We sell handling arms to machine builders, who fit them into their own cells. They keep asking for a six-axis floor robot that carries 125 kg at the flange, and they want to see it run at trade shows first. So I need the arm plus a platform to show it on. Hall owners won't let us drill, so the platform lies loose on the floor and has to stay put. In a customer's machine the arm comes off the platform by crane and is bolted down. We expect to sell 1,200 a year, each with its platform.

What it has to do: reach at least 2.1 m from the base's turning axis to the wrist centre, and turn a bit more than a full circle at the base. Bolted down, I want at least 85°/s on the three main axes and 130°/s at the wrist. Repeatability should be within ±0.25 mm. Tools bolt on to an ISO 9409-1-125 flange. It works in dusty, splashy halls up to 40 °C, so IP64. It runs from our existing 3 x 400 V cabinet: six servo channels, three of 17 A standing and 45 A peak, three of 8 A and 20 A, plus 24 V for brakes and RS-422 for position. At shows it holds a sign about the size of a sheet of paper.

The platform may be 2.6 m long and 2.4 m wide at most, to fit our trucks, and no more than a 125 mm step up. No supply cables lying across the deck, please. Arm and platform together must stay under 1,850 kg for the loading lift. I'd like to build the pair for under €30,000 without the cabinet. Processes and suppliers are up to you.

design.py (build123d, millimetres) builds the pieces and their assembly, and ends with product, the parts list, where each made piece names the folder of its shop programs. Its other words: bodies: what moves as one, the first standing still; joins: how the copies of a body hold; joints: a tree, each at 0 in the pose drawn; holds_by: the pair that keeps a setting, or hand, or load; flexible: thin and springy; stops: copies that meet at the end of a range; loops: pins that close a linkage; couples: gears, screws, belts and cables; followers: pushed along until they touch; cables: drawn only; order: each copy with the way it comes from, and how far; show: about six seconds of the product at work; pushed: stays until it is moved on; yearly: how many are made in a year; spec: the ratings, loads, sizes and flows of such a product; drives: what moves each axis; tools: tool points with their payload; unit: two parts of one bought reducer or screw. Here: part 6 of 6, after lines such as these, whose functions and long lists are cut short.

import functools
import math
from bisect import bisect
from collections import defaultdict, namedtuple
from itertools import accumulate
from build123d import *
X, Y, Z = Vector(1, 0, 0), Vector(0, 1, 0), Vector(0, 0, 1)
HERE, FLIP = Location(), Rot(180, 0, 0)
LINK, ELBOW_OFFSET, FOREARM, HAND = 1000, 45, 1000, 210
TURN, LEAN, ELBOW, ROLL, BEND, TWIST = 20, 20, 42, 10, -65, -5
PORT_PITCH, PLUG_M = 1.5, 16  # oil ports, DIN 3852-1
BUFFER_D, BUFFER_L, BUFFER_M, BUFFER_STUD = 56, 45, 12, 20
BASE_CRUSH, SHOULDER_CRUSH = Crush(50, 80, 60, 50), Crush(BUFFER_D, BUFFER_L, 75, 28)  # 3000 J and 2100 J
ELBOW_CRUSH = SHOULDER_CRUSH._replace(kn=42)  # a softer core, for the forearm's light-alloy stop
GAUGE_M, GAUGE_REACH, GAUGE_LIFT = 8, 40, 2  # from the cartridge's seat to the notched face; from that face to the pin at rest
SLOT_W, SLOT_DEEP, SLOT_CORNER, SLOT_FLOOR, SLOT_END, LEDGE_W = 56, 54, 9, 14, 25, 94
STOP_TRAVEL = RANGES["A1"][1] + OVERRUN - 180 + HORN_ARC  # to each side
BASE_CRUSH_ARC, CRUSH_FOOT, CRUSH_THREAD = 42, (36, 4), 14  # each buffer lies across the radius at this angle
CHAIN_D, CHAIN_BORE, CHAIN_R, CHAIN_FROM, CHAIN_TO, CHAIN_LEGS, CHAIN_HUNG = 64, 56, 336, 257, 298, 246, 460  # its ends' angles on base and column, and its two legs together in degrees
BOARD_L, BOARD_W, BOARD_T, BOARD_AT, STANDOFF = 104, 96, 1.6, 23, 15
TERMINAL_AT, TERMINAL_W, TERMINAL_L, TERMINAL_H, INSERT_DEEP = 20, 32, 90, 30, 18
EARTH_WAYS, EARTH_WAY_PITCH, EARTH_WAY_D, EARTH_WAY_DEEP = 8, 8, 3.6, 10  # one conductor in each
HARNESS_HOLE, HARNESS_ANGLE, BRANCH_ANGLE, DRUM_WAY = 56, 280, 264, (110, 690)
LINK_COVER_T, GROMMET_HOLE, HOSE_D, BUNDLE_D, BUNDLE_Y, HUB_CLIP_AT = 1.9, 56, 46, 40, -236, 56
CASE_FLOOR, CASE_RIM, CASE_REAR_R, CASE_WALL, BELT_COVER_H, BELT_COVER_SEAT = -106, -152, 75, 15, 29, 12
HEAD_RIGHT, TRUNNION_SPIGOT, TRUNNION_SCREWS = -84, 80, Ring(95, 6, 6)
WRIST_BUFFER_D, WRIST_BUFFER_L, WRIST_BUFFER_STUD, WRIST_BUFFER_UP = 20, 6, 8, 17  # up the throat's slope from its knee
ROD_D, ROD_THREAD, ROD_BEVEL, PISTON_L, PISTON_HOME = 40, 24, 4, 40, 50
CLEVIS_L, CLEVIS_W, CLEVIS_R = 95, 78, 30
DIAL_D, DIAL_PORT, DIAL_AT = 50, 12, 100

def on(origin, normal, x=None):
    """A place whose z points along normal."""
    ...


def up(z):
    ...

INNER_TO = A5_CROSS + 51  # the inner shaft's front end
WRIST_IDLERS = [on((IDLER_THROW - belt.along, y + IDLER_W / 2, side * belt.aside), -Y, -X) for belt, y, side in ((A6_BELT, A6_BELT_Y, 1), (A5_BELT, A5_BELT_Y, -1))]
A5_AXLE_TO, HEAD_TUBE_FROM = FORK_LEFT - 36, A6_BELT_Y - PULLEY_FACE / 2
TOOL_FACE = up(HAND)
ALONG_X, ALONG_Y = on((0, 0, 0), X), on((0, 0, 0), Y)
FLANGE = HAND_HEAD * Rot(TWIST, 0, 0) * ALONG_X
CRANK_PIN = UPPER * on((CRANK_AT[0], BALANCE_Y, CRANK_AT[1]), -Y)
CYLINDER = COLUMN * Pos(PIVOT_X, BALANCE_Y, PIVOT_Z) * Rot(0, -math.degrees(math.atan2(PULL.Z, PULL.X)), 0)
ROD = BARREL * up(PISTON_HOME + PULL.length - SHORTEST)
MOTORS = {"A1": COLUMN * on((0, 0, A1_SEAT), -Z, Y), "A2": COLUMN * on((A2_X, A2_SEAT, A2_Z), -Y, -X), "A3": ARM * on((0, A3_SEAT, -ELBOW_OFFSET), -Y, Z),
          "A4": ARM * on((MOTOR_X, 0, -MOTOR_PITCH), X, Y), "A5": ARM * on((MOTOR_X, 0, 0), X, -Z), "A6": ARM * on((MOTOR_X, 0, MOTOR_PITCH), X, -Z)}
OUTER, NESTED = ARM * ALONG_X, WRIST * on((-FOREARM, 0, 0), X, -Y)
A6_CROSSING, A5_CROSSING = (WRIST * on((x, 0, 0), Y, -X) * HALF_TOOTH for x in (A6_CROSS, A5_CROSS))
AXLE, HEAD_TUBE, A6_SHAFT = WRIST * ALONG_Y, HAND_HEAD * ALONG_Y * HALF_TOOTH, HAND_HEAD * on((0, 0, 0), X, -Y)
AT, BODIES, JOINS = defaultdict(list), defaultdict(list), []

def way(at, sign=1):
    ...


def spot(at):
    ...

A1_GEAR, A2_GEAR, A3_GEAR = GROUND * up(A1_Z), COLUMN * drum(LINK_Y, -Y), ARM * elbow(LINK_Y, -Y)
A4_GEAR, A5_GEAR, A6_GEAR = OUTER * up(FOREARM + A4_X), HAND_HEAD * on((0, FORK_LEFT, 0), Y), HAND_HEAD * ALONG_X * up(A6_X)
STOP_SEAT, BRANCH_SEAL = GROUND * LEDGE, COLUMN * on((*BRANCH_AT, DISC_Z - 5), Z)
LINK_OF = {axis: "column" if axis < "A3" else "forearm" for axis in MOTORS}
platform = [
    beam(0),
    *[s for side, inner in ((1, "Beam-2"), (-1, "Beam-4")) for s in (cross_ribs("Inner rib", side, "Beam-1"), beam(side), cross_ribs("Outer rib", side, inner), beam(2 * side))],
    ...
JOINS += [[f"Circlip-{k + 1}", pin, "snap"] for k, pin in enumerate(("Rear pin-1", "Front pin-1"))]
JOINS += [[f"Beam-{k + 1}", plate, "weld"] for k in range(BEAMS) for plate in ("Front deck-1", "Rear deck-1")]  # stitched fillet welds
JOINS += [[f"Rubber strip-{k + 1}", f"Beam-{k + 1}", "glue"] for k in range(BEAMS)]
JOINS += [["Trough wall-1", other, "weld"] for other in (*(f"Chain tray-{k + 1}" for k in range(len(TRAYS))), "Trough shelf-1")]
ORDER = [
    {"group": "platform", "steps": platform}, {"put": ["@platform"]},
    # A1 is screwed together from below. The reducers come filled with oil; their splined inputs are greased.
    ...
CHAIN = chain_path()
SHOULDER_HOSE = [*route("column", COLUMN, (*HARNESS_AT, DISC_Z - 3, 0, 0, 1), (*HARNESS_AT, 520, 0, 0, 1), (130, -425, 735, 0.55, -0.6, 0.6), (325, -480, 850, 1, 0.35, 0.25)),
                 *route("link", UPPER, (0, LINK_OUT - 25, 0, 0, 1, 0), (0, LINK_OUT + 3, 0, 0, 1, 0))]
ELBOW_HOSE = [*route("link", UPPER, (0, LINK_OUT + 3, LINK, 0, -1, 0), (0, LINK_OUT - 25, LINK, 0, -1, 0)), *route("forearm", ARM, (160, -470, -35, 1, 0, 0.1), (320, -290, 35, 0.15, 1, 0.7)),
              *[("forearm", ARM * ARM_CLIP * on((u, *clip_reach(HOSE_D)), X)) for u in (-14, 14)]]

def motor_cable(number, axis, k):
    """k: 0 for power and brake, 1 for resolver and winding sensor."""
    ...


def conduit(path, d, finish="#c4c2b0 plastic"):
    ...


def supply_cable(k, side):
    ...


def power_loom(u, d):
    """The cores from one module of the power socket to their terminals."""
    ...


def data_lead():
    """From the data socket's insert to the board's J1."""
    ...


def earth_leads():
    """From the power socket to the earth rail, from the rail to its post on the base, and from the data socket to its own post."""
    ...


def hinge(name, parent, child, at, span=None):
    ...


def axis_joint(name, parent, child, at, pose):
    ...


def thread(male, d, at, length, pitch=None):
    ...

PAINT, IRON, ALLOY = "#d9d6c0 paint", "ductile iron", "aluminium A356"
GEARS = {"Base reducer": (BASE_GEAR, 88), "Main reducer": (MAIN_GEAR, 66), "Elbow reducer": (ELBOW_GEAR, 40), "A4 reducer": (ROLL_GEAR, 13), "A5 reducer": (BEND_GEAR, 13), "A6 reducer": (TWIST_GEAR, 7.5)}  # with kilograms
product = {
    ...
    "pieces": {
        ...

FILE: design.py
        "Pressure gauge": {"bought": f"glycerine-filled pressure gauge {DIAL_D} mm, 0 to 160 bar, rear port M12 x 1.5 with seal", "material": "steel", "finish": "steel", "grams": 130, "threads": [thread(True, DIAL_PORT, HERE, 12, PORT_PITCH)]},
        "Breather": {"bought": "sintered bronze breather M5", "material": "bronze", "finish": "bronze", "threads": [thread(True, 5, HERE, 5)]},
        "Clevis": {"bought": "rod clevis M24, pin 25", "material": "steel", "finish": PAINT, "threads": [thread(False, ROD_THREAD, on((-CLEVIS_L, 0, 0), -X), 37)]},
        **{name: {"bought": f"crush buffer {size.d} x {size.length} for emergency stops, aluminium honeycomb on a steel foot with an M{screw['d']} thread, {size.kn} kN over {size.stroke} mm", "material": "aluminium", "finish": "aluminium", "grams": 170, "threads": [screw]}
           for name, size, screw in (("Base buffer", BASE_CRUSH, thread(False, 8, FLIP, CRUSH_THREAD)), ("Shoulder buffer", SHOULDER_CRUSH, thread(True, BUFFER_M, HERE, BUFFER_STUD)),
                                     ("Buffer", ELBOW_CRUSH, thread(True, BUFFER_M, HERE, BUFFER_STUD)))},
        "Wrist buffer": {"bought": f"polyurethane stop buffer {WRIST_BUFFER_D} x {WRIST_BUFFER_L}, on a steel plate with an M6 stud", "material": "rubber", "finish": "#cfcab0 plastic", "grams": 8, "threads": [thread(True, 6, HERE, WRIST_BUFFER_STUD)]},
        "Oil plug": {"bought": "screw plug DIN 908 M16 x 1.5 with sealing ring", "material": "steel", "finish": "zinc steel", "threads": [thread(True, PLUG_M, HERE, 12, PORT_PITCH)]},
        "Filling valve": {"bought": "filling and test coupling M16 x 1.5 with check valve, seal and cap, 400 bar", "material": "steel", "finish": "zinc steel", "threads": [thread(True, PLUG_M, HERE, 12, PORT_PITCH)]},
        "Gauge cartridge": {"bought": "mastering gauge cartridge M8 with sprung pin and cap", "material": "steel", "finish": "zinc steel", "threads": [thread(True, GAUGE_M, HERE, 7)]},
        "Standoff": {"bought": "hexagon standoff M3 x 15, male and female", "material": "brass", "finish": "brass", "threads": [thread(True, 3, HERE, 6), thread(False, 3, up(STANDOFF), 7)]},
        "Terminal block": {"bought": f"double-deck terminal block on a mounting plate, 690 V: 9 poles of 57 A, 9 of 32 A, 12 brake poles of 17 A, earth rail with {EARTH_WAYS} push-in ways for 2.5 to 6 mm2", "material": "PA6", "finish": "grey plastic", "grams": 380},
        "Grommet": {"bought": f"rubber hose grommet {GROMMET_HOLE} x {HOSE_D} x 2", "material": "rubber", "finish": "black rubber"},
        "Cable sleeve": {"bought": f"rubber hose bushing {HARNESS_HOLE} x {HOSE_D} x 36", "material": "rubber", "finish": "black rubber"},
        **{name: {"bought": f"cushioned P-clip {d} x 20", "material": "steel", "finish": "zinc steel"} for name, d in (("Cable clip", HOSE_D), ("Bundle clip", BUNDLE_D))},
        "Chain end": {"bought": f"end bracket with strain relief for a self-supporting circular energy chain, {CHAIN_D} outside and {CHAIN_BORE} inside", "material": "PA6", "finish": "black plastic"},
    },
    "bodies": dict(BODIES),
    "joins": JOINS,
    "joints": [
        axis_joint("A1", "base", "column", A1_GEAR, TURN),
        axis_joint("A2", "column", "link", A2_GEAR * FLIP, LEAN),
        axis_joint("A3", "link", "forearm", A3_GEAR * FLIP, ELBOW),
        axis_joint("A4", "forearm", "wrist", A4_GEAR, ROLL),
        axis_joint("A5", "wrist", "head", AXLE, BEND),
        axis_joint("A6", "head", "flange", A6_GEAR, TWIST),
        *[hinge(f"{axis} rotor", LINK_OF[axis], f"{axis} rotor", MOTORS[axis]) for axis in ("A1", "A2", "A3", "A4", "A6")],
        hinge("outer tube", "forearm", "outer tube", A4_GEAR),
        hinge("middle tube", "wrist", "middle tube", A4_GEAR),
        hinge("inner shaft", "wrist", "inner shaft", NESTED * up(FOREARM + INNER_TO)),
        hinge("A5 cross shaft", "wrist", "A5 cross shaft", A5_CROSSING * up(CASE_FLOOR)),
        hinge("A6 cross shaft", "wrist", "A6 cross shaft", A6_CROSSING * up(CASE_FLOOR)),
        hinge("A5 axle", "head", "A5 axle", AXLE * up(A5_AXLE_TO)),
        hinge("head tube", "head", "head tube", HEAD_TUBE * up(HEAD_RIGHT)),
        hinge("A6 shaft", "head", "A6 shaft", A6_GEAR),
        {**hinge("trailing stop", "base", "trailing stop", STOP_SEAT * up(-SLOT_DEEP / 2), [-2 * STOP_TRAVEL, 0]), "holds_by": "load"},
        hinge("cylinder", "column", "cylinder", CYLINDER * ALONG_Y),
        {"name": "rod", "type": "slide", "on": "cylinder", "moves": "rod", "at": spot(ROD), "axis": way(ROD)},
    ],
    "stops": [{"joint": "trailing stop", "at": at, "between": ["Trailing stop-1", f"Base buffer-{k + 1}"]} for k, at in enumerate((0, -2 * STOP_TRAVEL))],
    "followers": [{"joint": "trailing stop", "between": ["Trailing stop-1", "Column-1"], "pushed": True}],
    "loops": [{"between": ["rod", "link"], "at": spot(CRANK_PIN), "axis": way(CRANK_PIN)}],

    "couples": [
        *[{"follows": shaft, "drive": axis, "ratio": sense * GEARS[name][0].ratio, "between": [f"{name} input-1", f"{name} output-1"], "unit": True} for shaft, axis, name, sense in (
            ("A1 rotor", "A1", "Base reducer", -1), ("A2 rotor", "A2", "Main reducer", -1), ("A3 rotor", "A3", "Elbow reducer", 1),
            ("outer tube", "A4", "A4 reducer", 1), ("A5 axle", "A5", "A5 reducer", -1), ("A6 shaft", "A6", "A6 reducer", 1))],
        {"follows": "A4 rotor", "drive": "outer tube", "between": ["Plain pulley-3", "Pulley 45-1"], "belt": "Motor belt-1"},
        {"follows": "A5 cross shaft", "drive": "A5 axle", "between": ["Plain pulley-2", "Pulley 15-1"], "belt": "A5 wrist belt-1"},
        {"follows": "inner shaft", "drive": "A5 cross shaft", "ratio": -1, "between": ["Mitre gear 15-1", "Mitre gear 15-3"]},
        {"follows": "head tube", "drive": "A6 shaft", "ratio": 1, "between": ["Mitre gear 30-3", "Mitre gear 30-2"]},
        {"follows": "A6 cross shaft", "drive": "head tube", "between": ["Plain pulley-1", "Pulley 30-1"], "belt": "A6 wrist belt-1"},
        {"follows": "middle tube", "drive": "A6 cross shaft", "ratio": -1, "between": ["Mitre gear 30-1", "Mitre gear 15-2"]},
        {"follows": "A6 rotor", "drive": "middle tube", "between": ["Plain pulley-4", "Pulley 30-2"], "belt": "Motor belt-2"},
    ],
    # Rated: the motor's standstill torque through its reducer at 80%, or the reducer's rating where that is less. A2 has the counterbalance's help besides.
    "drives": [{"joint": axis, "by": [f"{motor} stator-{k}", f"{motor} rotor-{k}"], "rated": rated, "peak": peak, "speed": speed, "brake": True, **more} for axis, motor, k, rated, peak, speed, more in (
        ("A1", "Main motor", 1, 3950, 7000, 97, {}), ("A2", "Main motor", 2, 3950, 10000, 97, {}), ("A3", "Main motor", 3, 3700, 5500, 97, {}),
        ("A4", "Wrist motor", 2, 780, 1300, 149, {}), ("A5", "Wrist motor", 1, 780, 1300, 149, {"with": "A4"}), ("A6", "Wrist motor", 3, 410, 700, 222, {"with": "A5"}))],
    "tools": [{"on": "Tool flange-1", "at": spot(FLANGE * TOOL_FACE), "payload_kg": 125}],
    # Supply, all from the cabinet, which is left out:
    #   six servo channels on a 600 V link from 3 x 400 V: A1 to A3 17 A standing and 45 A peak, A4 to A6 8 A and 20 A; brakes 24 V, 6 A in all; board 24 V, 0.3 A.
    #   Motor cable -> left hood (24 B: 18 phases, 12 brake cores, earth) -> three looms -> terminal block -> one screened cable to each motor:
    #   3 phases and earth (6 mm2; wrist 2.5 mm2) and the brake's pair. With all six loaded in the chain at 40 C (EN 60204-1, B2, x 0.57) such cores bear 17.1 A and 9.9 A for good,
    #   and the peak for the seconds that it lasts. Plugs and terminals bear 57 A at least for A1 to A3, and 28 A for the wrist.
    #   Earth, in leads of 6 mm2: power socket's contact -> the terminal block's earth rail -> a lug; data socket's contact -> a second lug. Each lug is held by a screw and spring washer
    #   of its own on a brass post on the bare base. The mains fuses and the drives' current limits are in the cabinet.
    #   Each motor's earth core runs over the terminals to a way of its own on the rail; a cable's stripped cores are not drawn
    #   Data cable -> right hood -> resolver board J1 -> J2 to J7 -> one signal cable to each motor: excitation, sine, cosine and winding sensor.
    #   The board samples all twelve windings at once, with 16 bits, and sends the six angles 8000 times a second over RS-422.
    #   The two-channel emergency stop is the cabinet's: it opens the drive contactors and the brakes' 24 V, so that every brake closes.
    # The energy chain and the two hoses are drawn as plain sheaths round their cables
    "cables": [supply_cable(0, 1), supply_cable(1, -1), power_loom(-TERMINAL_AT, 18), power_loom(TERMINAL_AT - 9, 14), power_loom(TERMINAL_AT + 6, 8), data_lead(), *earth_leads(),
               *[motor_cable(number, axis, k) for number, axis in enumerate(MOTORS) for k in (0, 1)], conduit(CHAIN, CHAIN_D, "black plastic"), conduit(SHOULDER_HOSE, HOSE_D), conduit(ELBOW_HOSE, HOSE_D)],
    "order": ORDER,
    "show": [
        {"move": {"A2": -15, "A3": -45, "A5": 60}, "seconds": 1.5},
        {"move": {"A1": 50, "A2": 25, "A3": -20, "A4": 70, "A5": 125, "A6": 110}, "seconds": 1.7},
        {"move": {"A1": -20, "A2": 10, "A3": -55, "A4": -40, "A5": 70, "A6": -60}, "seconds": 2.3},
        {"move": {"A1": 0, "A2": 0, "A3": 0, "A4": 0, "A5": 0, "A6": 0}, "seconds": 1.8},
    ],
    "spec": {"grams": 979500 + 565500, "volts": 400, "ip": 64, "mates": [["Tool flange-1", "PCD 125"]], "loads": [{"in": "Barrel-1", "bar": 160}]},
}
